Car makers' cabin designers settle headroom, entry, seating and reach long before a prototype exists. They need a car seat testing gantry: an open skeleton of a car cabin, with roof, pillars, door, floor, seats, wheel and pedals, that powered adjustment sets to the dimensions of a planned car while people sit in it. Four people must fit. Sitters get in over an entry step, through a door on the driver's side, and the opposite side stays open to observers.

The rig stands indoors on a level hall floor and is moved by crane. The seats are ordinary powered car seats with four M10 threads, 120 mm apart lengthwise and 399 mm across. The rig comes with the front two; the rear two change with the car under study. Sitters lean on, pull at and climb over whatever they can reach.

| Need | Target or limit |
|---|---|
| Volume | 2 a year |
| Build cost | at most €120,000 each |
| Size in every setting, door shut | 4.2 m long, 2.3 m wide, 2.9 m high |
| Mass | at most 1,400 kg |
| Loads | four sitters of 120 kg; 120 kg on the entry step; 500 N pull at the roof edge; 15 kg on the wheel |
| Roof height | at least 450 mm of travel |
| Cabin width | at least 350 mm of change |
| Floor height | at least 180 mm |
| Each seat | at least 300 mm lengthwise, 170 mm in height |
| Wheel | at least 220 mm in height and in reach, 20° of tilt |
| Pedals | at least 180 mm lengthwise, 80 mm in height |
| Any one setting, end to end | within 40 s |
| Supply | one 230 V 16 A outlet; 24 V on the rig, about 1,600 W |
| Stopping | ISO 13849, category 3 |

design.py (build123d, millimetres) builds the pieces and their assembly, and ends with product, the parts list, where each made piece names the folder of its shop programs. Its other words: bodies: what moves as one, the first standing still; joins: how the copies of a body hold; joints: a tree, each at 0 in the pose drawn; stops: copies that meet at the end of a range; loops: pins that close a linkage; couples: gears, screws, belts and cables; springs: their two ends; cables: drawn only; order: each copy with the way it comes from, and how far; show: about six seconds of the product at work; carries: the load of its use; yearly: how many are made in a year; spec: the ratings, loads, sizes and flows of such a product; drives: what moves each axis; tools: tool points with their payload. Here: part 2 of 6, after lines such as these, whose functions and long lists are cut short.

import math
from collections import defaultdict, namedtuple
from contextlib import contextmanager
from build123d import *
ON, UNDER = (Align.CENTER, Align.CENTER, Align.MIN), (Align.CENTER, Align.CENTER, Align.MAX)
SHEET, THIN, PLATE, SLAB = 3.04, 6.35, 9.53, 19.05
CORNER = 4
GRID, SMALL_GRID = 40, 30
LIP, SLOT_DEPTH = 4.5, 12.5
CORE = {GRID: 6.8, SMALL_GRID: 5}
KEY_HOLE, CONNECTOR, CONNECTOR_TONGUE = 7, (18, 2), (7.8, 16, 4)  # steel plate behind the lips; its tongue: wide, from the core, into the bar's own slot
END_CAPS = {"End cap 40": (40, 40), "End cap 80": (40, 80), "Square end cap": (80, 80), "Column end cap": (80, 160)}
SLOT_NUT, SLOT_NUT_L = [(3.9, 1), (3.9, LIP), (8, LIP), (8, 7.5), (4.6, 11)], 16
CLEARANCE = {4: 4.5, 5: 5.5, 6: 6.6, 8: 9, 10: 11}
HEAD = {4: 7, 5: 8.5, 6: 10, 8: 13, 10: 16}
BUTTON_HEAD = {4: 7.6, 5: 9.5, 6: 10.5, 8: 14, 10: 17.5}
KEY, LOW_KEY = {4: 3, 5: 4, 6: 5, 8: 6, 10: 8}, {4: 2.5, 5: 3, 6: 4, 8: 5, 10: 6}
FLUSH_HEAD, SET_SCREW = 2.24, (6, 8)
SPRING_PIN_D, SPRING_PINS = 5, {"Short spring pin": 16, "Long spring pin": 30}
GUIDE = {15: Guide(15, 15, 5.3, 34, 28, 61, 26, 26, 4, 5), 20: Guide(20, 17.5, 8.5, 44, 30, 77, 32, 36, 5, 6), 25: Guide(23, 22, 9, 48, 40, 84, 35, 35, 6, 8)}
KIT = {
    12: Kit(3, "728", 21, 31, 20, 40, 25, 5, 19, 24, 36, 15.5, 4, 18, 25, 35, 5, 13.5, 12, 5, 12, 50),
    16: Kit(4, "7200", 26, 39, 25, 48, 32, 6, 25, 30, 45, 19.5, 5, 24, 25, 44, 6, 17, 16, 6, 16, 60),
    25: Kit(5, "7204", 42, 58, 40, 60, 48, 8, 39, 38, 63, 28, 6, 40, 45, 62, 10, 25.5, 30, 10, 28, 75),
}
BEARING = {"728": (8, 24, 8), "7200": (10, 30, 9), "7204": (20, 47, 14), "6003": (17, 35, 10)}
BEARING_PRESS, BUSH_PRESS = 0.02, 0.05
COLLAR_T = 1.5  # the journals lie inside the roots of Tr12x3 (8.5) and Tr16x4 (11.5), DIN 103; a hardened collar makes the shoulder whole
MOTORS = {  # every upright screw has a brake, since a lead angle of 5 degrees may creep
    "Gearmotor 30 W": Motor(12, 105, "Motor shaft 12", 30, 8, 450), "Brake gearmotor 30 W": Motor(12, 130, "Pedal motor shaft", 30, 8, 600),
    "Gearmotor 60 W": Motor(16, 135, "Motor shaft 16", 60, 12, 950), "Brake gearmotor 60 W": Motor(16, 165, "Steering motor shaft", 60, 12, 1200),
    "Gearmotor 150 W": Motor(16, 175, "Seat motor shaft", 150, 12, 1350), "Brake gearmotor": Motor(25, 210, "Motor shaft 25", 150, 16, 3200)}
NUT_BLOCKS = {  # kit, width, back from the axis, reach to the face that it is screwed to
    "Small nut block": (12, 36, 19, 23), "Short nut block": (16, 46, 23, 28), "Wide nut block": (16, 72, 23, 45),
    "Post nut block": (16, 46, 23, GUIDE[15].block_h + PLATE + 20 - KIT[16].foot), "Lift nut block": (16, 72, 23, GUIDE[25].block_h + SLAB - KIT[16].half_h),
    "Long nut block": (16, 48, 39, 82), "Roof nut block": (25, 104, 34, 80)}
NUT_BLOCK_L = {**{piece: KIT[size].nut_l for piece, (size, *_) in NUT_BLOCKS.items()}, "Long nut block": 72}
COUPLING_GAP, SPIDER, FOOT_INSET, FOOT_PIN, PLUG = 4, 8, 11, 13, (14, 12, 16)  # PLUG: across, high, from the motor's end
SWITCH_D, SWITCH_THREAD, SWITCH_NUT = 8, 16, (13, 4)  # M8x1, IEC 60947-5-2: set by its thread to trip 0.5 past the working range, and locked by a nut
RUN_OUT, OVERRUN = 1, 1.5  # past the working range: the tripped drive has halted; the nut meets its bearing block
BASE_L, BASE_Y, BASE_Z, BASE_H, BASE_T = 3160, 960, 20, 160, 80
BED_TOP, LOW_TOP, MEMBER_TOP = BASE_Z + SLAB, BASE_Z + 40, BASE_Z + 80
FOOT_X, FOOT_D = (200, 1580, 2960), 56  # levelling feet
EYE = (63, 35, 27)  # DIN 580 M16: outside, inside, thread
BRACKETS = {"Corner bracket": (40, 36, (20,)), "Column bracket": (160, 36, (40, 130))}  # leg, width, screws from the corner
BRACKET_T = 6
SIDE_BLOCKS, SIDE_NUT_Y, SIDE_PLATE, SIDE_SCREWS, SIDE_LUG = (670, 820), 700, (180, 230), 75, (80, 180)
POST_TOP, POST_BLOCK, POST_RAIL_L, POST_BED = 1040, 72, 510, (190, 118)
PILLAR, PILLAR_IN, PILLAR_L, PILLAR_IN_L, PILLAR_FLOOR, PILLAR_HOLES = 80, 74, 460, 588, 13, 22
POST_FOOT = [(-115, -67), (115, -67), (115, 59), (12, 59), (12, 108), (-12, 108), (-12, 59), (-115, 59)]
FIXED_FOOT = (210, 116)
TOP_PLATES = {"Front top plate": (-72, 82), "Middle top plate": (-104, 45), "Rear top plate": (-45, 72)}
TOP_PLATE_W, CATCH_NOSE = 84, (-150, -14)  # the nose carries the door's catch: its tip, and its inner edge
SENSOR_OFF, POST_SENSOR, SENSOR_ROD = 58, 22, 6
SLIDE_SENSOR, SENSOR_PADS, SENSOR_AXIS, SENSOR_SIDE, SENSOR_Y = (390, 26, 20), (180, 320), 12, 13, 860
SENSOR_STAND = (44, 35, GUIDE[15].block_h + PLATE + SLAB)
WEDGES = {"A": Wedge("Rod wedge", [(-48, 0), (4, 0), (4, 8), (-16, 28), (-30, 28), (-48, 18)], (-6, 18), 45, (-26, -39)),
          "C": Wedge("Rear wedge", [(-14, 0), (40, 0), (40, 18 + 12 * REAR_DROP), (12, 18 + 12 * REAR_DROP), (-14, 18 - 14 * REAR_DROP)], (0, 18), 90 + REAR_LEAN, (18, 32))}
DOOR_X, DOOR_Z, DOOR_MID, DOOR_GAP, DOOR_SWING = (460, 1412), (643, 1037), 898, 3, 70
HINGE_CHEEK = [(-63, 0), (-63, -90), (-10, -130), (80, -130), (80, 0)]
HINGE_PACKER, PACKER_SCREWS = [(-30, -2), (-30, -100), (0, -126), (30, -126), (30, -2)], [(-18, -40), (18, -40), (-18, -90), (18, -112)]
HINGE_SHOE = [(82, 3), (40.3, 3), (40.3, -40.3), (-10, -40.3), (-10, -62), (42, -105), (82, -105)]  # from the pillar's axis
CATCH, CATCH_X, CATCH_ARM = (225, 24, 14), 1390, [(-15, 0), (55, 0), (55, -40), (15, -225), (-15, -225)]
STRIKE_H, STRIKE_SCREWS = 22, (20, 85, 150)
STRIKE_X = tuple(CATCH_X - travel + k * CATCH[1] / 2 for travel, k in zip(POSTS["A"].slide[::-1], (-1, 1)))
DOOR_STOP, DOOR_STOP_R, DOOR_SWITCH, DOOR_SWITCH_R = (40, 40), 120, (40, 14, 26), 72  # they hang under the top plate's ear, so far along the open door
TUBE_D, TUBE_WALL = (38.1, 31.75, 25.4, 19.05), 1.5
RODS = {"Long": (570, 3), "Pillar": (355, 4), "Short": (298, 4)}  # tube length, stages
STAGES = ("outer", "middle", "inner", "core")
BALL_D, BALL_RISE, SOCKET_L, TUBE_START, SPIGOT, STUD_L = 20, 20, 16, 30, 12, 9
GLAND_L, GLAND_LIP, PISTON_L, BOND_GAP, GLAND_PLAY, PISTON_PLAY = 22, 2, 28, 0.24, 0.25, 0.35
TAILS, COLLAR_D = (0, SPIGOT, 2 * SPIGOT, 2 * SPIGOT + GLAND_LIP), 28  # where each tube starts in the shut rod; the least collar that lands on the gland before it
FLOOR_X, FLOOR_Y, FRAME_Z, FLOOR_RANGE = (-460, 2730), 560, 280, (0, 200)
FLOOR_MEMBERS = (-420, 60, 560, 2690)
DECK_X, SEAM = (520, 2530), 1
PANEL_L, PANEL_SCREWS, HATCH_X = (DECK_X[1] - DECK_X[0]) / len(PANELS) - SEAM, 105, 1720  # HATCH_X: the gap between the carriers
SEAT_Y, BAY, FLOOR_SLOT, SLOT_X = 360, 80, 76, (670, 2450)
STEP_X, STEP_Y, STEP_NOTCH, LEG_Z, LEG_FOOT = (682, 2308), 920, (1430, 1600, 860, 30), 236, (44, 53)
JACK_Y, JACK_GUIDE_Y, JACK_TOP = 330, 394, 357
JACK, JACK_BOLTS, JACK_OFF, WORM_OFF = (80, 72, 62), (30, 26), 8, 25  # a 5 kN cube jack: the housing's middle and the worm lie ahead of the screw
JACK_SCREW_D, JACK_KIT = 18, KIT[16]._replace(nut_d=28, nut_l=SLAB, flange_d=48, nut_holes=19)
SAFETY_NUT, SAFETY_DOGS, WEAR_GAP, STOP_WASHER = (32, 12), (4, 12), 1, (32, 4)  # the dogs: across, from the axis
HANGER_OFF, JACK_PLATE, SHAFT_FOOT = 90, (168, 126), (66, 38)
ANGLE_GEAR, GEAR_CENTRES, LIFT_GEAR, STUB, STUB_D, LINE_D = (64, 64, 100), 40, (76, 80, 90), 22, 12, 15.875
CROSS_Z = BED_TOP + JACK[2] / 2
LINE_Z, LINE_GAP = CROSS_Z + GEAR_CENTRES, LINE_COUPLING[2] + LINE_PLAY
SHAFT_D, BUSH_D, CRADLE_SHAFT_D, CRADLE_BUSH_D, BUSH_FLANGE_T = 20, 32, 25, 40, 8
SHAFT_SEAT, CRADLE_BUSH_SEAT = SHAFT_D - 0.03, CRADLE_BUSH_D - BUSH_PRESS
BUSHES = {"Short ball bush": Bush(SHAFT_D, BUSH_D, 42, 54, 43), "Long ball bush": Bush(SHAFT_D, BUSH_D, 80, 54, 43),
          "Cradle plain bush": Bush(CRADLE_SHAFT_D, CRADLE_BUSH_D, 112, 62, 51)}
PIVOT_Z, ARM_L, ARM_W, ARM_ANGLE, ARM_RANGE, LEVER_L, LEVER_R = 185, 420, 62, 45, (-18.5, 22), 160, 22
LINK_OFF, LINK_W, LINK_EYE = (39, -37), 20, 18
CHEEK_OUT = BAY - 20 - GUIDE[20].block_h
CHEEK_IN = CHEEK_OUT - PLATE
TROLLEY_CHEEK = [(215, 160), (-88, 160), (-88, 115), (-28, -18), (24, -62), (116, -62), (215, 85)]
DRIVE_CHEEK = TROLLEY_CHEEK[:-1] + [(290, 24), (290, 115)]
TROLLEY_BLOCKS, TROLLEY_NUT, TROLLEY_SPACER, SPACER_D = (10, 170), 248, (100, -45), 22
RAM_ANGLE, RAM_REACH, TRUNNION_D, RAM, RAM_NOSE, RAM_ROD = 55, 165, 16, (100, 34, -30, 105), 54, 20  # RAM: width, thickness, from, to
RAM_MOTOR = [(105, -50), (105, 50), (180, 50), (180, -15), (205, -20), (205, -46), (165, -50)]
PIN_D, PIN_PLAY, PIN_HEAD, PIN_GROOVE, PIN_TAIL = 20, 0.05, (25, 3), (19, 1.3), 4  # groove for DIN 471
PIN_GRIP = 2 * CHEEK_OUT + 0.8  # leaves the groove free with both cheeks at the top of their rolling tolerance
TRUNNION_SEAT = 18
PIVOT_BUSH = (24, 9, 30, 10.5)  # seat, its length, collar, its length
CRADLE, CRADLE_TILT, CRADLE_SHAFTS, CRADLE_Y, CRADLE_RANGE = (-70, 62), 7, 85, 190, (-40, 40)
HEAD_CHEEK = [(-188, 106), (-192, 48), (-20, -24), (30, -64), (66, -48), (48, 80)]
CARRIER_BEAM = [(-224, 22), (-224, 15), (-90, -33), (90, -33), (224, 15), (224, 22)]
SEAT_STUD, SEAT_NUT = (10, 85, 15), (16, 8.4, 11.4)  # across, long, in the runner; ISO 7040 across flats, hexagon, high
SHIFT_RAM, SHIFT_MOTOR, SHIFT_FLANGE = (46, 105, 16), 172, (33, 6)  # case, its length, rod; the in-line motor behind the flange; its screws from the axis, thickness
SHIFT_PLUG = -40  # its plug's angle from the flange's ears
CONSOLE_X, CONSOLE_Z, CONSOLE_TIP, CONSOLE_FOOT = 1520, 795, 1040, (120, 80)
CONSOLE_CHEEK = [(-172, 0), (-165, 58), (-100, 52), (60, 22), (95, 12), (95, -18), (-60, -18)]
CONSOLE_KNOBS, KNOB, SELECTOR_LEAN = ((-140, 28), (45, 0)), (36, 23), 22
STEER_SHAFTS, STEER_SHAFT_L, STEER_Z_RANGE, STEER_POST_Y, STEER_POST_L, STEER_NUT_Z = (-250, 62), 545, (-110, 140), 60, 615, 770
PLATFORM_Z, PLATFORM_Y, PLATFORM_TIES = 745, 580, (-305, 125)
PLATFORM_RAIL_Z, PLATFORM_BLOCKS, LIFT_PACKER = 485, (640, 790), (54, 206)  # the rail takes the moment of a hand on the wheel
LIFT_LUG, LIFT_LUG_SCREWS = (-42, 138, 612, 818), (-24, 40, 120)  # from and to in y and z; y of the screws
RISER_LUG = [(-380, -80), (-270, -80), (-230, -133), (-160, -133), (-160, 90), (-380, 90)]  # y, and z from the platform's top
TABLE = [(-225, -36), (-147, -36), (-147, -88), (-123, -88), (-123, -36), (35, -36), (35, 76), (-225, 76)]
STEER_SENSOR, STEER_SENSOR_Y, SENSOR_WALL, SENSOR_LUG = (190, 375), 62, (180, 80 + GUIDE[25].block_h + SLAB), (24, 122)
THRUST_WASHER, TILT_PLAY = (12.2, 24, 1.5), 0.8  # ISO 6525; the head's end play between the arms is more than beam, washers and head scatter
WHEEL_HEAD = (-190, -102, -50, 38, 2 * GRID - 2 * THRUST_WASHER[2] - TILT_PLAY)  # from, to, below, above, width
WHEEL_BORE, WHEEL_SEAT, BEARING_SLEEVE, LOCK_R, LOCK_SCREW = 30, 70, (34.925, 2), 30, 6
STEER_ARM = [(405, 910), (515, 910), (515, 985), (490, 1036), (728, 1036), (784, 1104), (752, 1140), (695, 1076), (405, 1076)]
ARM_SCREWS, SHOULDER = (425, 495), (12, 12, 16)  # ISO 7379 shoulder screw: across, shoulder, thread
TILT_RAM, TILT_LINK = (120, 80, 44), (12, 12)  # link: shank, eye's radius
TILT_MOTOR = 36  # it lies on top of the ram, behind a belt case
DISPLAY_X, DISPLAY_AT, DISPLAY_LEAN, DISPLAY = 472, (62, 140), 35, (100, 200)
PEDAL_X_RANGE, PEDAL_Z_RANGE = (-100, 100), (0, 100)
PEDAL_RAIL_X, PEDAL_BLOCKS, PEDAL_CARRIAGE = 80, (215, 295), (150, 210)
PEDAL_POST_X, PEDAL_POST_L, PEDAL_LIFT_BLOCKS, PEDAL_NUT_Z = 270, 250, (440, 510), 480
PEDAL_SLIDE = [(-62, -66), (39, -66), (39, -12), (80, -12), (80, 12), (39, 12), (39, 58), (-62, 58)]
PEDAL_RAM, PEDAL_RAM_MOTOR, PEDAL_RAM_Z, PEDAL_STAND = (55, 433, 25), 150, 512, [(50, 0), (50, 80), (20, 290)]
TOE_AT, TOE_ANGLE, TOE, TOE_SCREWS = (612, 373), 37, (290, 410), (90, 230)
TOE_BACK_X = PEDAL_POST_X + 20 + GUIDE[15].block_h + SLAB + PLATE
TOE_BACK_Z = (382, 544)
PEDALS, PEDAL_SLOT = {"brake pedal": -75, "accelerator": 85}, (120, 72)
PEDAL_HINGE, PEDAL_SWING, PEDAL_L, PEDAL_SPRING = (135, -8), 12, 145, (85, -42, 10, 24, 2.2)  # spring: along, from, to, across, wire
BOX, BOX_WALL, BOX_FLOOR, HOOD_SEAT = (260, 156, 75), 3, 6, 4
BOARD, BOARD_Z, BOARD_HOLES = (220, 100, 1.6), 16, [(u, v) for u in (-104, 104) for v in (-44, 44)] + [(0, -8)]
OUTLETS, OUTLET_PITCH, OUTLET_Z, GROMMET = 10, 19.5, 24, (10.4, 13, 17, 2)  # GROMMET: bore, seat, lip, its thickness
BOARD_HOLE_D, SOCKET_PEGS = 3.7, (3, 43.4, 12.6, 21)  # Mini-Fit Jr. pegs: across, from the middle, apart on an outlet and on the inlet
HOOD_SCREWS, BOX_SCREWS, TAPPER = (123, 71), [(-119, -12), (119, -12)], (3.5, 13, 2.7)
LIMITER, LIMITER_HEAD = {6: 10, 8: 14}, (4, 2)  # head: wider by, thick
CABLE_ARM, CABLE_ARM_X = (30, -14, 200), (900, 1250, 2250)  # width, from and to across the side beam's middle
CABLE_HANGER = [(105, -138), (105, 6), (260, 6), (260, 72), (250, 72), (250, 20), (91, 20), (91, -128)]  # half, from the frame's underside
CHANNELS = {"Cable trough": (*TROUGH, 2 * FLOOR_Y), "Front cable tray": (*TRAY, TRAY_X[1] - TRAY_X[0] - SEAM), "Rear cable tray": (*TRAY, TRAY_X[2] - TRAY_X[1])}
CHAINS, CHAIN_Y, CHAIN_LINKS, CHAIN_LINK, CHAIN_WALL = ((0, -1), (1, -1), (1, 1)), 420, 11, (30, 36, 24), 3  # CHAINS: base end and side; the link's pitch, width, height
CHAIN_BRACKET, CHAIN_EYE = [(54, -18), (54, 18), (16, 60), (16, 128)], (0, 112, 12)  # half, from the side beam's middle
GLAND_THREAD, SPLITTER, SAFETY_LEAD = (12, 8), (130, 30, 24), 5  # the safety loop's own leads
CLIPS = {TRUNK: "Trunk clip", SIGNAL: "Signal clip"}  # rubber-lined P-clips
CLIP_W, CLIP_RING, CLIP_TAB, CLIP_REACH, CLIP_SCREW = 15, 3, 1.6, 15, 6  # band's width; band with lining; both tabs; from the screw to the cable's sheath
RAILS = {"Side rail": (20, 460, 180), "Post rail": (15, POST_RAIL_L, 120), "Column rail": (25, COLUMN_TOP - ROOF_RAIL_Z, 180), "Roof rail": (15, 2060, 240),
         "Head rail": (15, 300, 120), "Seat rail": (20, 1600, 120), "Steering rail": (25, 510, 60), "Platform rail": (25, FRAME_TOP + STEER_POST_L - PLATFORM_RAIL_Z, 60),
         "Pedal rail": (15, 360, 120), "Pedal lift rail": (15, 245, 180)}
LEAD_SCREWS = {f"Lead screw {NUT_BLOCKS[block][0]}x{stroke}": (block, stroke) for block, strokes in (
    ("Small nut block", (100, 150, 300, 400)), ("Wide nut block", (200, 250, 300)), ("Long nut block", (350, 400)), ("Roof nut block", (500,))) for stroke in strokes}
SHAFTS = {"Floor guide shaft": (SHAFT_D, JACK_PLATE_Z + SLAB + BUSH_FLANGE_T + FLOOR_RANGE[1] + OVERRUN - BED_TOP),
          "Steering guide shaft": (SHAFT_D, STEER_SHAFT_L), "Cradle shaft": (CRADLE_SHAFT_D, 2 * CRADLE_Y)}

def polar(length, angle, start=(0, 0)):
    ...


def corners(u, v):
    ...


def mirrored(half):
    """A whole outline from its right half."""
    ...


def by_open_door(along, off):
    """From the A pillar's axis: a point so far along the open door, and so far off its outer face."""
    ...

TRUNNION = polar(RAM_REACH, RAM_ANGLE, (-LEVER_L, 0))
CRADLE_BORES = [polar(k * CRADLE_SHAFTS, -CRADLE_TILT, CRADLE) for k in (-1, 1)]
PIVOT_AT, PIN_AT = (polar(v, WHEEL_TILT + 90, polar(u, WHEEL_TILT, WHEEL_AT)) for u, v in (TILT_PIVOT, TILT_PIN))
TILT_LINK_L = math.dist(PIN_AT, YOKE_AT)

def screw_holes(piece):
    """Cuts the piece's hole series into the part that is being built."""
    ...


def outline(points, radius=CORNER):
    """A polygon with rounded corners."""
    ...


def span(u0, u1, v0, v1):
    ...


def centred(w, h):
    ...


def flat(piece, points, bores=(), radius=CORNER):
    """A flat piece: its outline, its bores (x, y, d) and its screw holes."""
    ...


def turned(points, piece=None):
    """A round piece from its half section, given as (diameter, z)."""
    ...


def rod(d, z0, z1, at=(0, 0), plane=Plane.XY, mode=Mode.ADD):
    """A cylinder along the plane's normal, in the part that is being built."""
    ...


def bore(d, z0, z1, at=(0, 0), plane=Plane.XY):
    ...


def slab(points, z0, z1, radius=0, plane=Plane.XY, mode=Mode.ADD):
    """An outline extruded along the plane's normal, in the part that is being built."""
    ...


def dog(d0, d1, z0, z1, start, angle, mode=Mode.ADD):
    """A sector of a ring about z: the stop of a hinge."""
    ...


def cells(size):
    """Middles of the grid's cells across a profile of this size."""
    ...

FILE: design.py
# ======== Side frames, posts and door

def make_side_plate():
    return flat("Side plate", span(-SIDE_PLATE[0] / 2, SIDE_PLATE[0] / 2, 60 - SIDE_PLATE[1], 60))


def make_side_lug():
    return flat("Side lug", span(-SIDE_LUG[0] / 2, SIDE_LUG[0] / 2, 60 - SIDE_LUG[1], 60))


def make_post_bed():
    return flat("Post bed", centred(*POST_BED))


def make_post_foot():
    return flat("Post foot", POST_FOOT, radius=2)


def make_fixed_foot():
    return flat("Fixed foot", centred(*FIXED_FOOT))


def top_plate(piece):
    return flat(piece, span(*TOP_PLATES[piece], -TOP_PLATE_W / 2, TOP_PLATE_W / 2))


def make_front_top_plate():
    return top_plate("Front top plate")


def make_middle_top_plate():
    return top_plate("Middle top plate")


def make_catch_top_plate():
    (front, rear), half, (tip, inner) = TOP_PLATES["Middle top plate"], TOP_PLATE_W / 2, CATCH_NOSE
    return flat("Catch top plate", [(tip, -half), (rear, -half), (rear, half), (front, half), (front, 0), (tip, inner)])


def make_rear_top_plate():
    return top_plate("Rear top plate")


def make_rod_wedge():
    return flat("Rod wedge", WEDGES["A"].outline, radius=1)


def make_rear_wedge():
    return flat("Rear wedge", WEDGES["C"].outline, radius=1)


def make_sensor_stand():
    with BuildPart() as part:
        with BuildSketch():
            RectangleRounded(*SENSOR_STAND[:2], 2)
        extrude(amount=SENSOR_STAND[2])
        screw_holes("Sensor stand")
    return part.part


def make_hinge_cheek():
    return flat("Hinge cheek", HINGE_CHEEK)


def make_hinge_shoe():
    """Slides on the pillar's case, and props the hinge bar's foot against a hand that leans on the door."""
    return flat("Hinge shoe", HINGE_SHOE)


def make_hinge_packer():
    return flat("Hinge packer", HINGE_PACKER)


def make_door_top_plate():
    """The left A post's top plate, with an ear for the hinge bar, the door stop and the door switch."""
    (front, rear), half, d = TOP_PLATES["Front top plate"], TOP_PLATE_W / 2, DOOR_STOP[0]
    ear = [by_open_door(DOOR_STOP_R + d / 2, d), by_open_door(DOOR_STOP_R + d / 2, -2), by_open_door(0, -2)]
    return flat("Door top plate", [(rear, half), (front, half), (front, -half), (0, -half), *ear, (rear, -half)], radius=10)


def make_catch_arm():
    return flat("Catch arm", CATCH_ARM, radius=2)


def make_strike():
    return flat("Strike", span(0, STRIKE_X[1] - STRIKE_X[0], -STRIKE_H / 2, STRIKE_H / 2), radius=10)


def make_short_strike():
    return flat("Short strike", span(0, DOOR_X[1] - CORNER - STRIKE_X[0], -STRIKE_H / 2, STRIKE_H / 2), radius=10)


# ======== Pillar rods and roof rails

def tube_length(kind, stage):
    return RODS[kind][0] - (SPIGOT - GLAND_LIP) * (stage >= 2)


def tube(kind, stage):
    with BuildPart() as part:
        with BuildSketch():
            Circle(TUBE_D[stage] / 2)
            Circle(TUBE_D[stage] / 2 - TUBE_WALL, mode=Mode.SUBTRACT)
        extrude(amount=tube_length(kind, stage))
    return part.part


def make_long_outer_tube():
    return tube("Long", 0)


def make_long_middle_tube():
    return tube("Long", 1)


def make_long_inner_tube():
    return tube("Long", 2)


def make_pillar_outer_tube():
    return tube("Pillar", 0)


def make_pillar_middle_tube():
    return tube("Pillar", 1)


def make_pillar_inner_tube():
    return tube("Pillar", 2)


def make_pillar_core_tube():
    return tube("Pillar", 3)


def make_short_outer_tube():
    return tube("Short", 0)


def make_short_middle_tube():
    return tube("Short", 1)


def make_short_inner_tube():
    return tube("Short", 2)


def make_short_core_tube():
    return tube("Short", 3)


def plug(stage):
    """Bonded into a tube's end; the ball joint screws into its nose."""
    collar, seat, nose = max(TUBE_D[stage], COLLAR_D) - 0.5, TUBE_D[stage] - 2 * TUBE_WALL - BOND_GAP, TUBE_START - SOCKET_L
    return turned([(0, 0), (18, 0), (collar, nose - 6), (collar, nose), (seat, nose), (seat, nose + SPIGOT - 1), (seat - 2, nose + SPIGOT), (0, nose + SPIGOT)], f"{STAGES[stage].title()} plug")


def make_outer_plug():
    return plug(0)


def make_middle_plug():
    return plug(1)


def make_inner_plug():
    return plug(2)


def make_core_plug():
    return plug(3)


def gland(stage):
    """Bonded into a tube's mouth; the next tube slides in it."""
    seat, inside = TUBE_D[stage] - 2 * TUBE_WALL - BOND_GAP, TUBE_D[stage + 1] + GLAND_PLAY
    lip, end = max(TUBE_D[stage], COLLAR_D), GLAND_LIP + GLAND_L
    return turned([(inside, 0), (lip, 0), (lip, GLAND_LIP), (seat, GLAND_LIP), (seat, end - 1), (seat - 1, end), (inside, end)])


def make_outer_gland():
    return gland(0)


def make_middle_gland():
    return gland(1)


def make_inner_gland():
    return gland(2)


def piston(stage):
    """Bonded on a tube's tail; it slides in the tube before, and meets that one's gland at full length."""
    outside, seat = TUBE_D[stage - 1] - 2 * TUBE_WALL - PISTON_PLAY, TUBE_D[stage] + BOND_GAP
    return turned([(seat, 0), (outside, 0), (outside, PISTON_L), (seat + 1, PISTON_L), (seat, PISTON_L - 1)])


def make_middle_piston():
    return piston(1)


def make_inner_piston():
    return piston(2)


def make_core_piston():
    return piston(3)


# ======== Floor

def make_front_panel():
    """Its two ears close the floor slots."""
    near, far, front = SEAT_Y - FLOOR_SLOT / 2, SEAT_Y + FLOOR_SLOT / 2 - SEAM, -PANEL_L / 2
    ear = front + SLOT_X[0] - DECK_X[0]
    return flat("Front panel", [(x, y) for y, x in mirrored([(far, front), (far, ear), (near, ear), (near, -front)])], radius=2)


def make_floor_panel():
    return flat("Floor panel", centred(PANEL_L, 2 * SEAT_Y - FLOOR_SLOT), radius=2)


def make_console_panel():
    return flat("Console panel", centred(PANEL_L, 2 * SEAT_Y - FLOOR_SLOT), radius=2)


def make_floor_strip():
    return flat("Floor strip", centred(DECK_X[1] - DECK_X[0] - SEAM, FLOOR_Y - SEAT_Y - FLOOR_SLOT / 2), radius=2)


def make_rear_floor():
    """Its two tongues close the floor slots."""
    tip, near, far = SLOT_X[1] - DECK_X[1], SEAT_Y - FLOOR_SLOT / 2 + SEAM, SEAT_Y + FLOOR_SLOT / 2 - SEAM
    half = [(near, 0), (near, tip), (far, tip), (far, 0), (FLOOR_Y, 0), (FLOOR_Y, FLOOR_X[1] - DECK_X[1])]
    return flat("Rear floor", [(x, y) for y, x in mirrored(half)], radius=2)


def step_plate(piece, side):
    x0, x1, y, radius = STEP_NOTCH
    with BuildPart() as part:
        with BuildSketch():
            add(outline(span(*STEP_X, side * (FLOOR_Y + SEAM), side * STEP_Y), 2))
            with Locations(((x0 + x1) / 2, side * FLOOR_Y)):
                RectangleRounded(x1 - x0, 2 * (y - FLOOR_Y), radius, mode=Mode.SUBTRACT)
        extrude(amount=PLATE)
        screw_holes(piece)
    return part.part


def make_left_step():
    return step_plate("Left step", -1)


def make_right_step():
    return step_plate("Right step", 1)


def make_jack_plate():
    w, h = JACK_PLATE
    apart = (JACK_GUIDE_Y - JACK_Y) / 2
    return flat("Jack plate", span(HANGER_OFF + 42 - w, HANGER_OFF + 42, -h / 2, h / 2), [(0, -apart, JACK_KIT.nut_d), (0, apart, BUSH_D)])


def channel(piece):
    w, h, wall, length = CHANNELS[piece]
    with BuildPart() as part:
        with BuildSketch():
            Polygon(*mirrored([(w / 2, 0), (w / 2, h), (w / 2 - wall, h), (w / 2 - wall, wall)]), align=None)
        extrude(amount=length)
        screw_holes(piece)
    return part.part


def make_cable_trough():
    return channel("Cable trough")


def make_front_cable_tray():
    return channel("Front cable tray")


def make_rear_cable_tray():
    return channel("Rear cable tray")


def make_chain_bracket():
    return flat("Chain bracket", mirrored(CHAIN_BRACKET), [CHAIN_EYE])


def make_cable_hanger():
    return flat("Cable hanger", mirrored(CABLE_HANGER))


def make_cable_arm():
    w, start, end = CABLE_ARM
    return flat("Cable arm", span(start, end, -w / 2, w / 2))


def make_console_foot():
    return flat("Console foot", centred(*CONSOLE_FOOT))


def make_console_cheek():
    return flat("Console cheek", CONSOLE_CHEEK, radius=10)


# ======== Seat carriers

TROLLEY_BORES = [(0, 0, PIN_D), (*LINK_OFF, PIN_D), (*TRUNNION, TRUNNION_SEAT)]


def make_trolley_cheek():
    return flat("Trolley cheek", TROLLEY_CHEEK, TROLLEY_BORES, 10)


def make_drive_cheek():
    return flat("Drive cheek", DRIVE_CHEEK, TROLLEY_BORES, 10)


def make_head_cheek():
    return flat("Head cheek", HEAD_CHEEK, [(0, 0, PIN_D), (*LINK_OFF, PIN_D), (*CRADLE, SHIFT_RAM[0] + 1), *((*at, CRADLE_BUSH_SEAT) for at in CRADLE_BORES)], 16)


def make_lift_arm():
    """A bell crank: the actuator pushes its short lever down to raise the seat."""
    lever = polar(LEVER_L, 180 - ARM_ANGLE)
    lean = math.degrees(math.acos((ARM_W / 2 - LEVER_R) / LEVER_L))
    flanks = [180 - ARM_ANGLE - lean, 180 - ARM_ANGLE + lean]
    with BuildPart() as part:
        with BuildSketch():
            with Locations((ARM_L / 2, 0)):
                SlotCenterToCenter(ARM_L, ARM_W)
            Polygon(polar(ARM_W / 2, flanks[0]), polar(LEVER_R, flanks[0], lever), polar(LEVER_R, flanks[1], lever), polar(ARM_W / 2, flanks[1]), align=None)
            with Locations(lever):
                Circle(LEVER_R)
            with Locations((0, 0), (ARM_L, 0), lever):
                Circle(PIVOT_BUSH[0] / 2, mode=Mode.SUBTRACT)
        extrude(amount=SLAB)
    return part.part


def link(length, shank, eye, hole, thickness):
    with BuildPart() as part:
        with BuildSketch() as side:
            Rectangle(length, shank, align=(Align.MIN, Align.CENTER))
            with Locations((0, 0), (length, 0)):
                Circle(eye)
            fillet([v for v in side.vertices() if abs(abs(v.Y) - shank / 2) < 0.01], eye)
            with Locations((0, 0), (length, 0)):
                Circle(hole / 2, mode=Mode.SUBTRACT)
        extrude(amount=thickness)
    return part.part


def make_lift_link():
    return link(ARM_L, LINK_W, LINK_EYE, PIVOT_BUSH[0], SLAB)


def make_pivot_pin():
    d, (head, head_t), (groove, groove_w) = PIN_D - PIN_PLAY, PIN_HEAD, PIN_GROOVE
    flank, end = PIN_GRIP + groove_w, PIN_GRIP + PIN_TAIL
    return turned([(0, -head_t), (head, -head_t), (head, 0), (d, 0), (d, PIN_GRIP), (groove, PIN_GRIP), (groove, flank), (d, flank), (d, end - 1), (d - 2, end), (0, end)])


def make_pivot_bush():
    """Pressing closes its bore a little, and a hand reamer opens it again; it is drawn and turned at that last size"""
    seat, length, collar, collar_l = PIVOT_BUSH
    seat += BUSH_PRESS
    return turned([(PIN_D, -collar_l), (collar, -collar_l), (collar, 0), (seat, 0), (seat, length - 1), (seat - 1, length), (PIN_D + 1, length), (PIN_D, length - 0.5)])


def make_trolley_spacer():
    return turned([(0, 0), (SPACER_D, 0), (SPACER_D, 2 * CHEEK_IN - 0.5), (SPACER_D - 1, 2 * CHEEK_IN), (0, 2 * CHEEK_IN)], "Trolley spacer")


def make_carrier_beam():
    return flat("Carrier beam", CARRIER_BEAM, radius=2)


# ======== Steering and pedals

def make_platform_end():
    return flat("Platform end", span(PLATFORM_TIES[0] - 20, PLATFORM_TIES[1] + 20, -40, 40), [(x, 0, BUSH_D) for x in STEER_SHAFTS])


def make_lift_lug():
    return flat("Lift lug", span(*LIFT_LUG[:2], *(z - PLATFORM_Z for z in LIFT_LUG[2:])))


def make_riser_lug():
    return flat("Riser lug", RISER_LUG)


def make_lift_packer():
    return flat("Lift packer", centred(*LIFT_PACKER))


def make_steering_table():
    return flat("Steering table", TABLE, radius=3)


def make_sensor_wall():
    return flat("Sensor wall", span(-SENSOR_WALL[0] / 2, SENSOR_WALL[0] / 2, 0, SENSOR_WALL[1]))


def make_sensor_lug():
    return flat("Sensor lug", span(-SENSOR_LUG[0] / 2, SENSOR_LUG[0] / 2, -36, SENSOR_LUG[1] - 36))


def make_steering_arm():
    return flat("Steering arm", [(x - PIVOT_AT[0], z - PIVOT_AT[1]) for x, z in STEER_ARM], [(0, 0, SHOULDER[0])], 14)


def make_tilt_link():
    return link(TILT_LINK_L, *TILT_LINK, SHOULDER[0], PLATE)


def make_wheel_head():
    front, rear, below, above, width = WHEEL_HEAD
    with BuildPart() as part:
        with BuildSketch():
            add(outline(span(below, above, -width / 2, width / 2), 3))
            Circle(WHEEL_BORE / 2, mode=Mode.SUBTRACT)
        extrude(amount=rear - front)
        bore(BEARING["6003"][1] - BEARING_PRESS, 0, WHEEL_SEAT)
        chamfer(part.faces().sort_by(Axis.Z)[0].inner_wires()[0].edges(), 0.5)
        screw_holes("Wheel head")
    return part.part


def make_bearing_sleeve():
    d, wall = BEARING_SLEEVE
    return turned(span(d - 2 * wall, d, 0, WHEEL_SEAT - 2 * BEARING["6003"][2]))


def make_wheel_shaft():
    """From the wheel's hub, past its collar and two bearings, into the spring unit."""
    d, length = BEARING["6003"][0] + BEARING_PRESS / 2, WHEEL_HEAD[1] - WHEEL_HEAD[0]
    return turned([(0, -30), (22, -30), (22, length - WHEEL_SEAT), (d, length - WHEEL_SEAT), (d, length - 0.5), (d - 1, length),
                   (12, length), (12, length + 17), (10, length + 18), (0, length + 18)])


def make_display_plate():
    return flat("Display plate", centred(*DISPLAY))


def make_actuator_stand():
    return flat("Actuator stand", mirrored(PEDAL_STAND))


def make_pedal_carriage():
    return flat("Pedal carriage", centred(*PEDAL_CARRIAGE))


def make_pedal_slide():
    return flat("Pedal slide", PEDAL_SLIDE, radius=1)


def make_toe_back():
    return flat("Toe back", span(-TOE[1] / 2, TOE[1] / 2, 0, TOE_BACK_Z[1] - TOE_BACK_Z[0]))


def make_toe_gusset():
    low, high = TOE_BACK_Z
    run = [TOE_AT[0] - TOE_BACK_X - (z - TOE_AT[1]) / math.tan(math.radians(TOE_ANGLE)) for z in TOE_BACK_Z]
    return flat("Toe gusset", [(0, 0), (run[0], 0), (run[1], high - low), (0, high - low)])


def make_toe_plate():
    start, width = PEDAL_SLOT
    with BuildPart() as part:
        with BuildSketch():
            add(outline(span(0, TOE[0], -TOE[1] / 2, TOE[1] / 2)))
            with Locations([(TOE[0], -y) for y in PEDALS.values()]):
                RectangleRounded(2 * (TOE[0] - start), width, CORNER, mode=Mode.SUBTRACT)
        extrude(amount=PLATE)
        screw_holes("Toe plate")
    return part.part


def make_pedal_spring():
    _, low, high, d, wire = PEDAL_SPRING
    return turned(span(d - 2 * wire, d, 0, high - low))


# ======== Junction boxes

OUTLET_X = [(k - (OUTLETS - 1) / 2) * OUTLET_PITCH for k in range(OUTLETS)]


def box_half(z0, z1, hollow0, hollow1):
    """Tray and hood part through the middle of the grommets, so that a lead lifts out with its plug on."""
    w, h, _ = BOX
    slab(centred(w, h), z0, z1, 6)
    slab(centred(w - 2 * BOX_WALL, h - 2 * BOX_WALL), hollow0, hollow1, 3, mode=Mode.SUBTRACT)
    for at in corners(*HOOD_SCREWS):
        rod(13, hollow0, hollow1, at)
    for x in OUTLET_X:
        bore(GROMMET[1], -h / 2, BOX_WALL - h / 2, (x, OUTLET_Z), Plane.XZ)
    bore(GROMMET[1], h / 2 - BOX_WALL, h / 2, (0, OUTLET_Z), Plane.XZ)


def make_junction_box():
    _, length, pilot = TAPPER
    with BuildPart() as part:
        box_half(0, OUTLET_Z, BOX_FLOOR, OUTLET_Z)
        for at in corners(*HOOD_SCREWS):
            bore(pilot, OUTLET_Z - length, OUTLET_Z, at)
        for at in BOARD_HOLES:
            rod(9, BOX_FLOOR, BOARD_Z, at)
            bore(pilot, BOARD_Z - length, BOARD_Z, at)
        screw_holes("Junction box")
    return part.part


def make_box_hood():
    with BuildPart() as part:
        box_half(OUTLET_Z, BOX[2], OUTLET_Z, BOX[2] - BOX_WALL)
        with Locations([(*at, BOX[2]) for at in corners(*HOOD_SCREWS)]):
            CounterBoreHole(2, 4.25, BOX[2] - OUTLET_Z - HOOD_SEAT)
    return part.part


def make_distribution_board():
    peg, row, narrow, wide = SOCKET_PEGS
    with BuildPart() as part:
        with BuildSketch():
            Rectangle(*BOARD[:2])
            with Locations(BOARD_HOLES):
                Circle(BOARD_HOLE_D / 2, mode=Mode.SUBTRACT)
            for sockets, apart in (([(x, row) for x in OUTLET_X], narrow), ([(0, -row)], wide)):
                with Locations(sockets), GridLocations(apart, 0, 2, 1):
                    Circle(peg / 2, mode=Mode.SUBTRACT)
        extrude(amount=BOARD[2])
    return part.part


# ======== Standard parts

def screw(kind, d, length):
    top = {"Screw": d, "Button screw": 0.55 * d, "Flush screw": 0}[kind]
    head = {"Screw": [(d, 0), (HEAD[d], 0), (HEAD[d], top)],
            "Button screw": [(d, 0), (BUTTON_HEAD[d], 0), (BUTTON_HEAD[d], 0.15 * d), (d, top)],
            "Flush screw": [(d, (1 - FLUSH_HEAD) * d / 2), (FLUSH_HEAD * d, 0)]}[kind]
    with BuildPart() as part:
        add(turned([(0, -length), (d, -length), *head, (0, top)]))
        with BuildSketch(Plane.XY.offset(top)):
            RegularPolygon((KEY if kind == "Screw" else LOW_KEY)[d] / 2, 6, major_radius=False)
        extrude(amount=-0.4 * d, mode=Mode.SUBTRACT)
    return part.part


def slot_nut(d):
    with BuildPart() as part:
        slab(mirrored([(u, -v) for u, v in SLOT_NUT]), -SLOT_NUT_L / 2, SLOT_NUT_L / 2, plane=Plane.YZ)
        Hole(d / 2)
    return part.part


def make_connector_plate():
    """It spreads the screw's pull over the slot's lips, and its tongue keeps the bar from turning."""
    (w, t), (tongue, off, deep) = CONNECTOR, CONNECTOR_TONGUE
    with BuildPart() as part:
        slab(span(-w / 2, off + t, -w / 2, w / 2), LIP, LIP + t)
        slab(span(off, off + t, -tongue / 2, tongue / 2), -deep, LIP)
        Hole(CLEARANCE[8] / 2)
    return part.part


def make_set_screw():
    d, length = SET_SCREW
    with BuildPart() as part:
        rod(d, -length, 0)
        with BuildSketch():
            RegularPolygon(d / 4, 6, major_radius=False)
        extrude(amount=-d / 2, mode=Mode.SUBTRACT)
    return part.part

def make_seat_stud():
    d, length, _ = SEAT_STUD
    return turned(span(0, d, -length, 0))


def make_seat_nut():
    flats, hexagon, height = SEAT_NUT
    with BuildPart() as part:
        with BuildSketch():
            RegularPolygon(flats / 2, 6, major_radius=False)
        extrude(amount=hexagon)
        rod(flats - 1, hexagon, height)
        bore(SEAT_STUD[0], 0, height)
    return part.part


def make_switch_nut():
    flats, height = SWITCH_NUT
    with BuildPart() as part:
        with BuildSketch():
            RegularPolygon(flats / 2, 6, major_radius=False)
            Circle(SWITCH_D / 2, mode=Mode.SUBTRACT)
        extrude(amount=height)
    return part.part


def spring_pin(piece):
    """As driven in. Free it is 0.5 wider, and its slit is left out"""
    d, length = SPRING_PIN_D + 0.06, SPRING_PINS[piece]
    return turned([(d - 2, 0), (d - 0.6, 0), (d, 1), (d, length - 1), (d - 0.6, length), (d - 2, length)])


def make_tapping_screw():
    d, length, _ = TAPPER
    with BuildPart() as part:
        add(turned([(0, -length), (d, -length), (d, 0), (2 * d, 0), (2 * d, 1.6), (1.4 * d, 2.6), (0, 2.6)]))
        for w, h in ((3.6, 0.8), (0.8, 3.6)):
            slab(centred(w, h), 1, 2.6, mode=Mode.SUBTRACT)
    return part.part


def make_shoulder_screw():
    d, length, thread = SHOULDER
    with BuildPart() as part:
        add(turned([(0, -thread), (10, -thread), (10, 0), (d - 0.04, 0), (d - 0.04, length), (18, length), (18, length + 9), (0, length + 9)]))
        with BuildSketch(Plane.XY.offset(length + 9)):
            RegularPolygon(3, 6, major_radius=False)
        extrude(amount=-4, mode=Mode.SUBTRACT)
    return part.part


def make_grommet():
    """Each is bought with the bore that grips its cable, or blind; all are drawn with the widest"""
    inside, seat, lip, t = GROMMET
    return turned([(inside, -BOX_WALL - t), (lip, -BOX_WALL - t), (lip, -BOX_WALL), (seat, -BOX_WALL), (seat, 0), (lip, 0), (lip, t), (inside, t)])


def make_cable_gland():
    d, length = GLAND_THREAD
    with BuildPart() as part:
        add(turned([(6, -length), (d, -length), (d, 5.5), (16.7, 5.5), (16.7, 16), (d, 22), (6, 22)]))
        with BuildSketch():
            RegularPolygon(7.5, 6, major_radius=False)
            Circle(3, mode=Mode.SUBTRACT)
        extrude(amount=3.5)
    return part.part


def cable_clip(d):
    """The screw is the origin, and the cable runs along y. Band and lining are drawn as one"""
    middle = (d / 2 + CLIP_REACH, d / 2 + CLIP_RING)
    with BuildPart() as part:
        slab(span(0, middle[0], -CLIP_W / 2, CLIP_W / 2), 0, CLIP_TAB)
        rod(CLIP_W, 0, CLIP_TAB)
        rod(d + 2 * CLIP_RING, -CLIP_W / 2, CLIP_W / 2, middle, Plane.XZ)
        bore(d, -CLIP_W / 2, CLIP_W / 2, middle, Plane.XZ)
        screw_holes(CLIPS[d])
    return part.part


def make_energy_chain():
    """The run that lies on the base; its rolling bend is listed as the cable in it"""
    (pitch, w, h), length = CHAIN_LINK, CHAIN_LINKS * CHAIN_LINK[0]
    with BuildPart() as part:
        slab(span(0, length, -w / 2, w / 2), 0, h)
        slab(span(0, length, CHAIN_WALL - w / 2, w / 2 - CHAIN_WALL), CHAIN_WALL, h - CHAIN_WALL, mode=Mode.SUBTRACT)
        for x in range(pitch, length, pitch):
            slab([(x - 9, h), (x - 6, h / 2 + 4), (x + 6, h / 2 + 4), (x + 9, h)], -w / 2, w / 2, plane=Plane.XZ, mode=Mode.SUBTRACT)
            bore(7, -w / 2, w / 2, (x, h / 2 - 2), Plane.XZ)
        screw_holes("Energy chain")
    return part.part


def limiter(d):
    head, top = LIMITER[d] + LIMITER_HEAD[0], BOX_FLOOR + LIMITER_HEAD[1]
    return turned([(CLEARANCE[d], 0), (LIMITER[d], 0), (LIMITER[d], BOX_FLOOR), (head, BOX_FLOOR), (head, top), (CLEARANCE[d], top)])


def make_trunnion_bush():
    return turned(span(TRUNNION_D, TRUNNION_SEAT, 0, 10))


def make_thrust_washer():
    inside, outside, t = THRUST_WASHER
    return turned(span(inside, outside, 0, t))


def make_stop_washer():
    return turned(span(0, STOP_WASHER[0], 0, STOP_WASHER[1]), "Stop washer")


def make_circlip():
    with BuildPart() as part:
        dog(PIN_GROOVE[0], 24.5, 0, 1.2, 15, 330)
    return part.part


def bearing_ring(name, outer):
    d, outside, width = BEARING[name]
    race = d + 0.32 * (outside - d)
    groove = [(race, 0), (race, 0.3 * width), (race + 2, width / 2), (race, 0.7 * width), (race, width)]
    return turned([(r + 0.06 * outer, z) for r, z in groove] + [(outside if outer else d, z) for z in (width, 0)])


def make_levelling_foot():
    return turned([(0, -BASE_Z), (FOOT_D, -BASE_Z), (FOOT_D, -12), (24, -6), (24, 0), (8, 0), (8, 11), (0, 11)])


def make_step_foot():
    """A switching bumper: it stops the floor on whatever lies between leg and base."""
    d, length = LEG_FOOT
    return turned([(0, -length), (d - 4, -length), (d, 2 - length), (d, -2), (d - 4, 0), (8, 0), (8, 12), (0, 12)])


def make_lifting_eye():
    outside, inside, thread = EYE
    with BuildPart() as part:
        add(turned([(0, -thread), (16, -thread), (16, 0), (inside, 0), (inside, 7), (22, 14), (0, 14)]))
        with Locations(Plane.XZ.location * Pos(0, outside / 2 + 5)):
            Torus((outside + inside) / 4, (outside - inside) / 4)
    return part.part


def bracket(piece):
    leg, width, _ = BRACKETS[piece]
    with BuildPart() as part:
        slab([(0, 0), (leg, 0), (leg, BRACKET_T), (BRACKET_T, leg), (0, leg)], -width / 2, width / 2, plane=Plane.XZ)
        slab(span(BRACKET_T, leg, BRACKET_T, leg), 4 - width / 2, width / 2 - 4, plane=Plane.XZ, mode=Mode.SUBTRACT)
        screw_holes(piece)
    return part.part


def end_cap(piece):
    w, h = END_CAPS[piece]
    with BuildPart() as part:
        slab(centred(w, h), 0, 4, CORNER)
        for at in [(u, v) for u in cells(w) for v in cells(h)]:
            rod(CORE[GRID] + 0.08, -10, 0, at)
    return part.part


def make_clamp_knob():
    d, height = KNOB
    with BuildPart() as part:
        add(turned([(0, -20), (8, -20), (8, 0), (18, 0), (18, 8), (d, 11), (d, 20), (30, height), (0, height)]))
        with PolarLocations(21, 6):
            Cylinder(5, height, align=ON, mode=Mode.SUBTRACT)
    return part.part


# ======== Guides and drive parts

def rail_outline(size, play=0.0):
    w, h = GUIDE[size].width / 2 + play, GUIDE[size].height
    return mirrored([(w, 0), (w, 0.35 * h), (w - 2, 0.35 * h + 2), (w - 2, 0.8 * h - 2), (w, 0.8 * h), (w, h + play)])


def guide_rail(piece):
    size, length, _ = RAILS[piece]
    with BuildPart() as part:
        slab(rail_outline(size), 0, length, plane=Plane.YZ)
        screw_holes(piece)
    return part.part


def guide_block(size):
    """The steel body, with a wiper at each end."""
    g = GUIDE[size]
    with BuildPart() as part:
        slab(centred(0.68 * g.block_l, g.block_w), 5, g.block_h)
        slab(centred(g.block_l, g.block_w - 2), 5, g.block_h - 1.5)
        slab(rail_outline(size, 0.04), -g.block_l, g.block_l, plane=Plane.YZ, mode=Mode.SUBTRACT)
        screw_holes(f"Guide block {size}")
    return part.part


def guide_shaft(piece):
    d, length = SHAFTS[piece]
    return turned([(0, 0), (d - 2, 0), (d, 1), (d, length - 1), (d - 2, length), (0, length)], piece)


def linear_bush(piece):
    (d, outside, length, flange, _), t = BUSHES[piece], BUSH_FLANGE_T
    return turned([(d + 0.04, t), (flange, t), (flange, 0), (outside, 0), (outside, t - length + 1), (outside - 2, t - length), (d + 0.04, t - length)], piece)


def thread_length(block, stroke):
    return stroke + NUT_BLOCK_L[block] + KIT[NUT_BLOCKS[block][0]].flange_t + 2 * OVERRUN


def lead_screw(piece):
    size, length = NUT_BLOCKS[LEAD_SCREWS[piece][0]][0], thread_length(*LEAD_SCREWS[piece])
    kit = KIT[size]
    d, _, width = BEARING[kit.bearing]
    start, end = -width - COLLAR_T, length + kit.length - COUPLING_GAP - kit.coupling_l / 2 - SPIDER / 2
    return turned([(0, start), (d, start), (d, 0), (size, 0), (size, length), (d, length), (d, end), (0, end)])


def thrust_collar(size):
    return turned(span(BEARING[KIT[size].bearing][0] + 0.06, KIT[size].collar, 0, COLLAR_T))


def flange_nut(size, kit, piece):
    return turned([(size + 0.1, -kit.nut_l), (kit.nut_d - 0.06, -kit.nut_l), (kit.nut_d - 0.06, 0), (kit.flange_d, 0), (kit.flange_d, kit.flange_t), (size + 0.1, kit.flange_t)], piece)


def coupling(d, length, spider, first, second, piece=None):
    """Two clamp hubs and the elastomer spider between them. The keys and keyways of the bought shafts and hubs are left out"""
    a, b = (length - spider) / 2, (length + spider) / 2
    bores = [(second, length), (second, length / 2), (first, length / 2)] if first != second else [(first, length)]
    return turned([(first, 0), (d, 0), (d, a), (d - 2, a), (d - 2, b), (d, b), (d, length), *bores], piece)


def kit_coupling(size):
    d = BEARING[KIT[size].bearing][0]
    return coupling(KIT[size].coupling_d, KIT[size].coupling_l, SPIDER, d, d)


def output_shaft(size, play=0.0):
    kit = KIT[size]
    d, out = BEARING[kit.bearing][0] + 2 * play, (SPIDER - kit.coupling_l) / 2 - COUPLING_GAP
    return turned([(0, out), (d, out), (d, 12 - play), (d + 10, 12 - play), (d + 10, 24 + play), (0, 24 + play)])


def gearmotor(piece):
    """Flange, planetary gear, motor, and the cap that holds encoder and CAN drive, with its plug."""
    size, length, *_ = MOTORS[piece]
    kit, d = KIT[size], KIT[size].motor_d
    gear, cap = round(0.35 * length), length - 2 * PLUG[2]
    with BuildPart() as part:
        add(turned([(0, -2), (kit.through - 0.1, -2), (kit.through - 0.1, 0), (d, 0), (d, gear), (d - 3, gear), (d - 3, cap), (d, cap), (d, length - 2), (d - 4, length), (0, length)]))
        slab(centred(2 * kit.half_h - 1, 2 * kit.half_h - 1), 0, kit.flange_t, 3)
        rod(PLUG[0], 0, d / 2 + PLUG[1], (0, length - PLUG[2]), Plane.YZ)
        add(output_shaft(size, 0.04), mode=Mode.SUBTRACT)
        screw_holes(piece)
    return part.part


def limit_switch(size):
    return turned(span(0, SWITCH_D, -KIT[size].switch_l, 0))


def gear_shaft(start, end, wheel, play=0.0):
    """A unit's shaft along z, with its gear drawn as a plain wheel (across, from, to)."""
    d, (wheel_d, a, b) = STUB_D + 2 * play, wheel
    return turned([(0, start - play), (d, start - play), (d, a - play), (wheel_d + 2 * play, a - play), (wheel_d + 2 * play, b + play), (d, b + play), (d, end + play), (0, end + play)])


def make_jack_worm(play=0.0):
    return gear_shaft(-JACK[1] / 2, JACK[1] / 2 + STUB, (18, -12, 12), play)


def make_jack_screw(play=0.0):
    d, low, high = JACK_SCREW_D + 2 * play, JACK[2] / 2 - 7 - play, JACK[2] / 2 + 7 + play
    return turned([(0, low), (d + 13, low), (d + 13, high), (d, high), (d, JACK_TOP - BED_TOP), (0, JACK_TOP - BED_TOP)])


def make_jack_housing():
    with BuildPart() as part:
        slab([(u - JACK_OFF, v) for u, v in centred(*JACK[:2])], 0, JACK[2], 3)
        add(make_jack_screw(0.04), mode=Mode.SUBTRACT)
        with Locations((-WORM_OFF, 0, JACK[2] / 2)):
            add(make_jack_worm(0.04), rotation=(90, 0, 0), mode=Mode.SUBTRACT)
        screw_holes("Jack housing")
    return part.part


def make_safety_nut():
    """It runs unloaded under the jack's nut, led by two dogs, and takes the load if that one's thread wears through."""
    (d, length), (dog_d, dog_r) = SAFETY_NUT, SAFETY_DOGS
    with BuildPart() as part:
        add(turned(span(JACK_SCREW_D + 0.1, d, WEAR_GAP, WEAR_GAP + length)))
        for k in (-1, 1):
            rod(dog_d, -4, WEAR_GAP, (0, k * dog_r))
    return part.part


def make_angle_gear_input(play=0.0):
    return gear_shaft(6 - ANGLE_GEAR[0] / 2, ANGLE_GEAR[0] / 2 + STUB, (GEAR_CENTRES - 0.2, -8, 8), play)


def make_angle_gear_output(play=0.0):
    return gear_shaft(-ANGLE_GEAR[1] / 2 - STUB, ANGLE_GEAR[1] / 2 + STUB, (GEAR_CENTRES - 0.2, -8, 8), play)


def make_angle_gear_housing():
    with BuildPart() as part:
        slab(centred(*ANGLE_GEAR[:2]), 0, ANGLE_GEAR[2], 3)
        with Locations((0, 0, LINE_Z - BED_TOP)):
            add(make_angle_gear_input(0.04), rotation=(0, 90, 0), mode=Mode.SUBTRACT)
        with Locations((0, 0, CROSS_Z - BED_TOP)):
            add(make_angle_gear_output(0.04), rotation=(-90, 0, 0), mode=Mode.SUBTRACT)
        screw_holes("Angle gear housing")
    return part.part


def make_lift_motor_shaft(play=0.0):
    return gear_shaft(-LIFT_GEAR[0] / 2 - STUB, LIFT_GEAR[0] / 2 + STUB, (44, -8, 8), play)


def make_lift_motor():
    with BuildPart() as part:
        slab(centred(*LIFT_GEAR[:2]), 0, LIFT_GEAR[2], 5)
        rod(70, LIFT_GEAR[1] / 2, 220, (0, 52), Plane.XZ)
        rod(PLUG[0], 0, 35 + PLUG[1], (-200, 52), Plane.YZ)
        add(Pos(0, 0, LINE_Z - LOW_TOP) * Rot(0, 90, 0) * make_lift_motor_shaft(0.04), mode=Mode.SUBTRACT)
        screw_holes("Lift motor")
    return part.part


def make_pillar_case():
    with BuildPart() as part:
        slab(centred(PILLAR, PILLAR), 0, PILLAR_L, 8)
        slab(centred(PILLAR_IN + 0.2, PILLAR_IN + 0.2), PILLAR_FLOOR, PILLAR_L, 6, mode=Mode.SUBTRACT)
        screw_holes("Pillar case")
    return part.part


def make_pillar_ram():
    with BuildPart() as part:
        slab(centred(PILLAR_IN, PILLAR_IN), -PILLAR_IN_L, 0, 6)
        screw_holes("Pillar ram")
    return part.part


def make_post_sensor():
    with BuildPart() as part:
        slab(centred(POST_SENSOR, POST_SENSOR), 0, PILLAR_L - 14, 4)
        bore(SENSOR_ROD + 0.1, 16, PILLAR_L)
        screw_holes("Post sensor")
    return part.part


def make_sensor_gland():
    return turned(span(SENSOR_ROD + 0.1, POST_SENSOR + 2, 0, 22))


def make_post_sensor_rod():
    return turned([(0, 0), (12, 0), (12, -22), (SENSOR_ROD, -28), (SENSOR_ROD, 6 - PILLAR_IN_L), (0, 6 - PILLAR_IN_L)], "Post sensor rod")


def make_slide_sensor():
    """Along z from its mouth; its two pads lie beside the rod."""
    length, w, h = SLIDE_SENSOR
    with BuildPart() as part:
        slab(span(-7, w - 7, -h / 2, h / 2), 0, length, 5)
        for z in SENSOR_PADS:
            rod(11, -SENSOR_AXIS, SENSOR_AXIS, (SENSOR_SIDE, z), Plane.XZ)
        bore(SENSOR_ROD + 0.1, 0, length - 10)
        screw_holes("Slide sensor")
    return part.part


def make_slide_sensor_rod():
    with BuildPart() as part:
        rod(SENSOR_ROD, 0, SLIDE_SENSOR[0] - 20)
        rod(12, -SENSOR_AXIS, SENSOR_AXIS, plane=Plane.XZ)
        screw_holes("Slide sensor rod")
    return part.part


def make_seat_actuator():
    """Along x from its trunnions, which lie along z."""
    w, t, start, end = RAM
    with BuildPart() as part:
        slab([(start, -20), (10, -w / 2), (end, -w / 2), (end, w / 2), (10, w / 2), (start, 20)], -t / 2, t / 2)
        rod(30, -RAM_NOSE, 0, plane=Plane.YZ)
        rod(26, 0.2 - CHEEK_IN, CHEEK_IN - 0.2)
        rod(TRUNNION_D - PIN_PLAY, -CHEEK_OUT, CHEEK_OUT)
        bore(RAM_ROD + 0.1, -RAM_NOSE, end - 4, plane=Plane.YZ)
    return part.part


def make_seat_actuator_motor():
    with BuildPart() as part:
        slab(RAM_MOTOR, -CHEEK_OUT, CHEEK_OUT, 3)
    return part.part


def make_seat_actuator_rod():
    with BuildPart() as part:
        slab(span(-18, 66, -16, 16), -CHEEK_OUT, CHEEK_OUT, 8)
        slab(span(-20, 56, -20, 20), -CHEEK_IN, CHEEK_IN, mode=Mode.SUBTRACT)
        rod(RAM_ROD, 60, 220, plane=Plane.YZ)
        Hole(PIN_D / 2)
    return part.part


def make_shift_actuator():
    (d, length, ram), (ears, t) = SHIFT_RAM, SHIFT_FLANGE
    with BuildPart() as part:
        slab(centred(2 * ears + 12, 24), 0, t, CORNER)
        add(turned([(0, -SHIFT_MOTOR), (d - 8, -SHIFT_MOTOR), (d - 4, 2 - SHIFT_MOTOR), (d - 4, -70), (d, -70), (d, length - 4), (d - 8, length), (0, length)]))
        bore(ram + 0.1, 4, length)
        rod(PLUG[0], ram, d / 2 + PLUG[1], (0, 22), Plane.YZ.rotated((0, 0, SHIFT_PLUG)))
        screw_holes("Shift actuator")
    return part.part


def make_shift_rod():
    return turned(span(0, SHIFT_RAM[2], 4.5 + CRADLE_RANGE[1] + CHEEK_OUT - CRADLE_Y, 0), "Shift rod")


def make_pedal_actuator():
    d, length, ram = PEDAL_RAM
    with BuildPart() as part:
        add(turned([(0, 0), (d, 0), (d, 200), (d - 3, 200), (d - 3, length - 30), (d, length - 30), (d, length), (ram + 0.1, length), (ram + 0.1, PEDAL_RAM_MOTOR), (0, PEDAL_RAM_MOTOR)]))
        slab(centred(100, 40), 0, 10, CORNER)
        rod(PLUG[0], 0, d / 2 + PLUG[1], (0, 40), Plane.XZ)
        screw_holes("Pedal actuator")
    return part.part


def make_pedal_actuator_rod():
    with BuildPart() as part:
        rod(PEDAL_RAM[2], 0, PEDAL_POST_X - FLOOR_MEMBERS[0] - 60 - SLAB - PEDAL_RAM_MOTOR + PEDAL_X_RANGE[0] - 0.5)
        slab(centred(60, 30), 0, 10, CORNER)
        screw_holes("Pedal actuator rod")
    return part.part


def make_tilt_actuator():
    length, w, h = TILT_RAM
    with BuildPart() as part:
        slab(centred(w, h), 0, length, CORNER)
        slab(span(-w / 2, w / 2, -60, 0), 0, 10, CORNER)
        slab(span(-h / 2, h / 2, 0, h / 2 + TILT_MOTOR + 2), 0, 18, CORNER)
        rod(TILT_MOTOR, 18, 18 + MOTORS["Brake gearmotor 30 W"].length, (0, (h + TILT_MOTOR) / 2 - 1))
        for u, d in ((-26, 20), (0, 12), (26, 20)):
            bore(d + 0.06, 12, length, (u, 0))
        screw_holes("Tilt actuator")
    return part.part


def make_tilt_yoke():
    with BuildPart() as part:
        slab(centred(WHEEL_HEAD[4], 30), -12, 12, 2)
        for u, d in ((-26, 20), (0, 12), (26, 20)):
            rod(d, -145, 0, (u, 0))
        screw_holes("Tilt yoke")
    return part.part


def make_ball_stud():
    """The ball's centre is the origin."""
    with BuildPart() as part:
        Sphere(BALL_D / 2)
        rod(7, -BALL_RISE, 0)
        rod(8, -BALL_RISE - STUD_L, -BALL_RISE)
        with BuildSketch(Plane.XY.offset(-BALL_RISE)):
            RegularPolygon(6, 6, major_radius=False)
        extrude(amount=4)
    return part.part


def make_ball_socket():
    with BuildPart() as part:
        add(turned([(0, -3), (24, -3), (24, 7), (16, SOCKET_L), (8, SOCKET_L), (8, SOCKET_L + 12), (0, SOCKET_L + 12)]))
        Sphere(BALL_D / 2 + 0.08, mode=Mode.SUBTRACT)
    return part.part
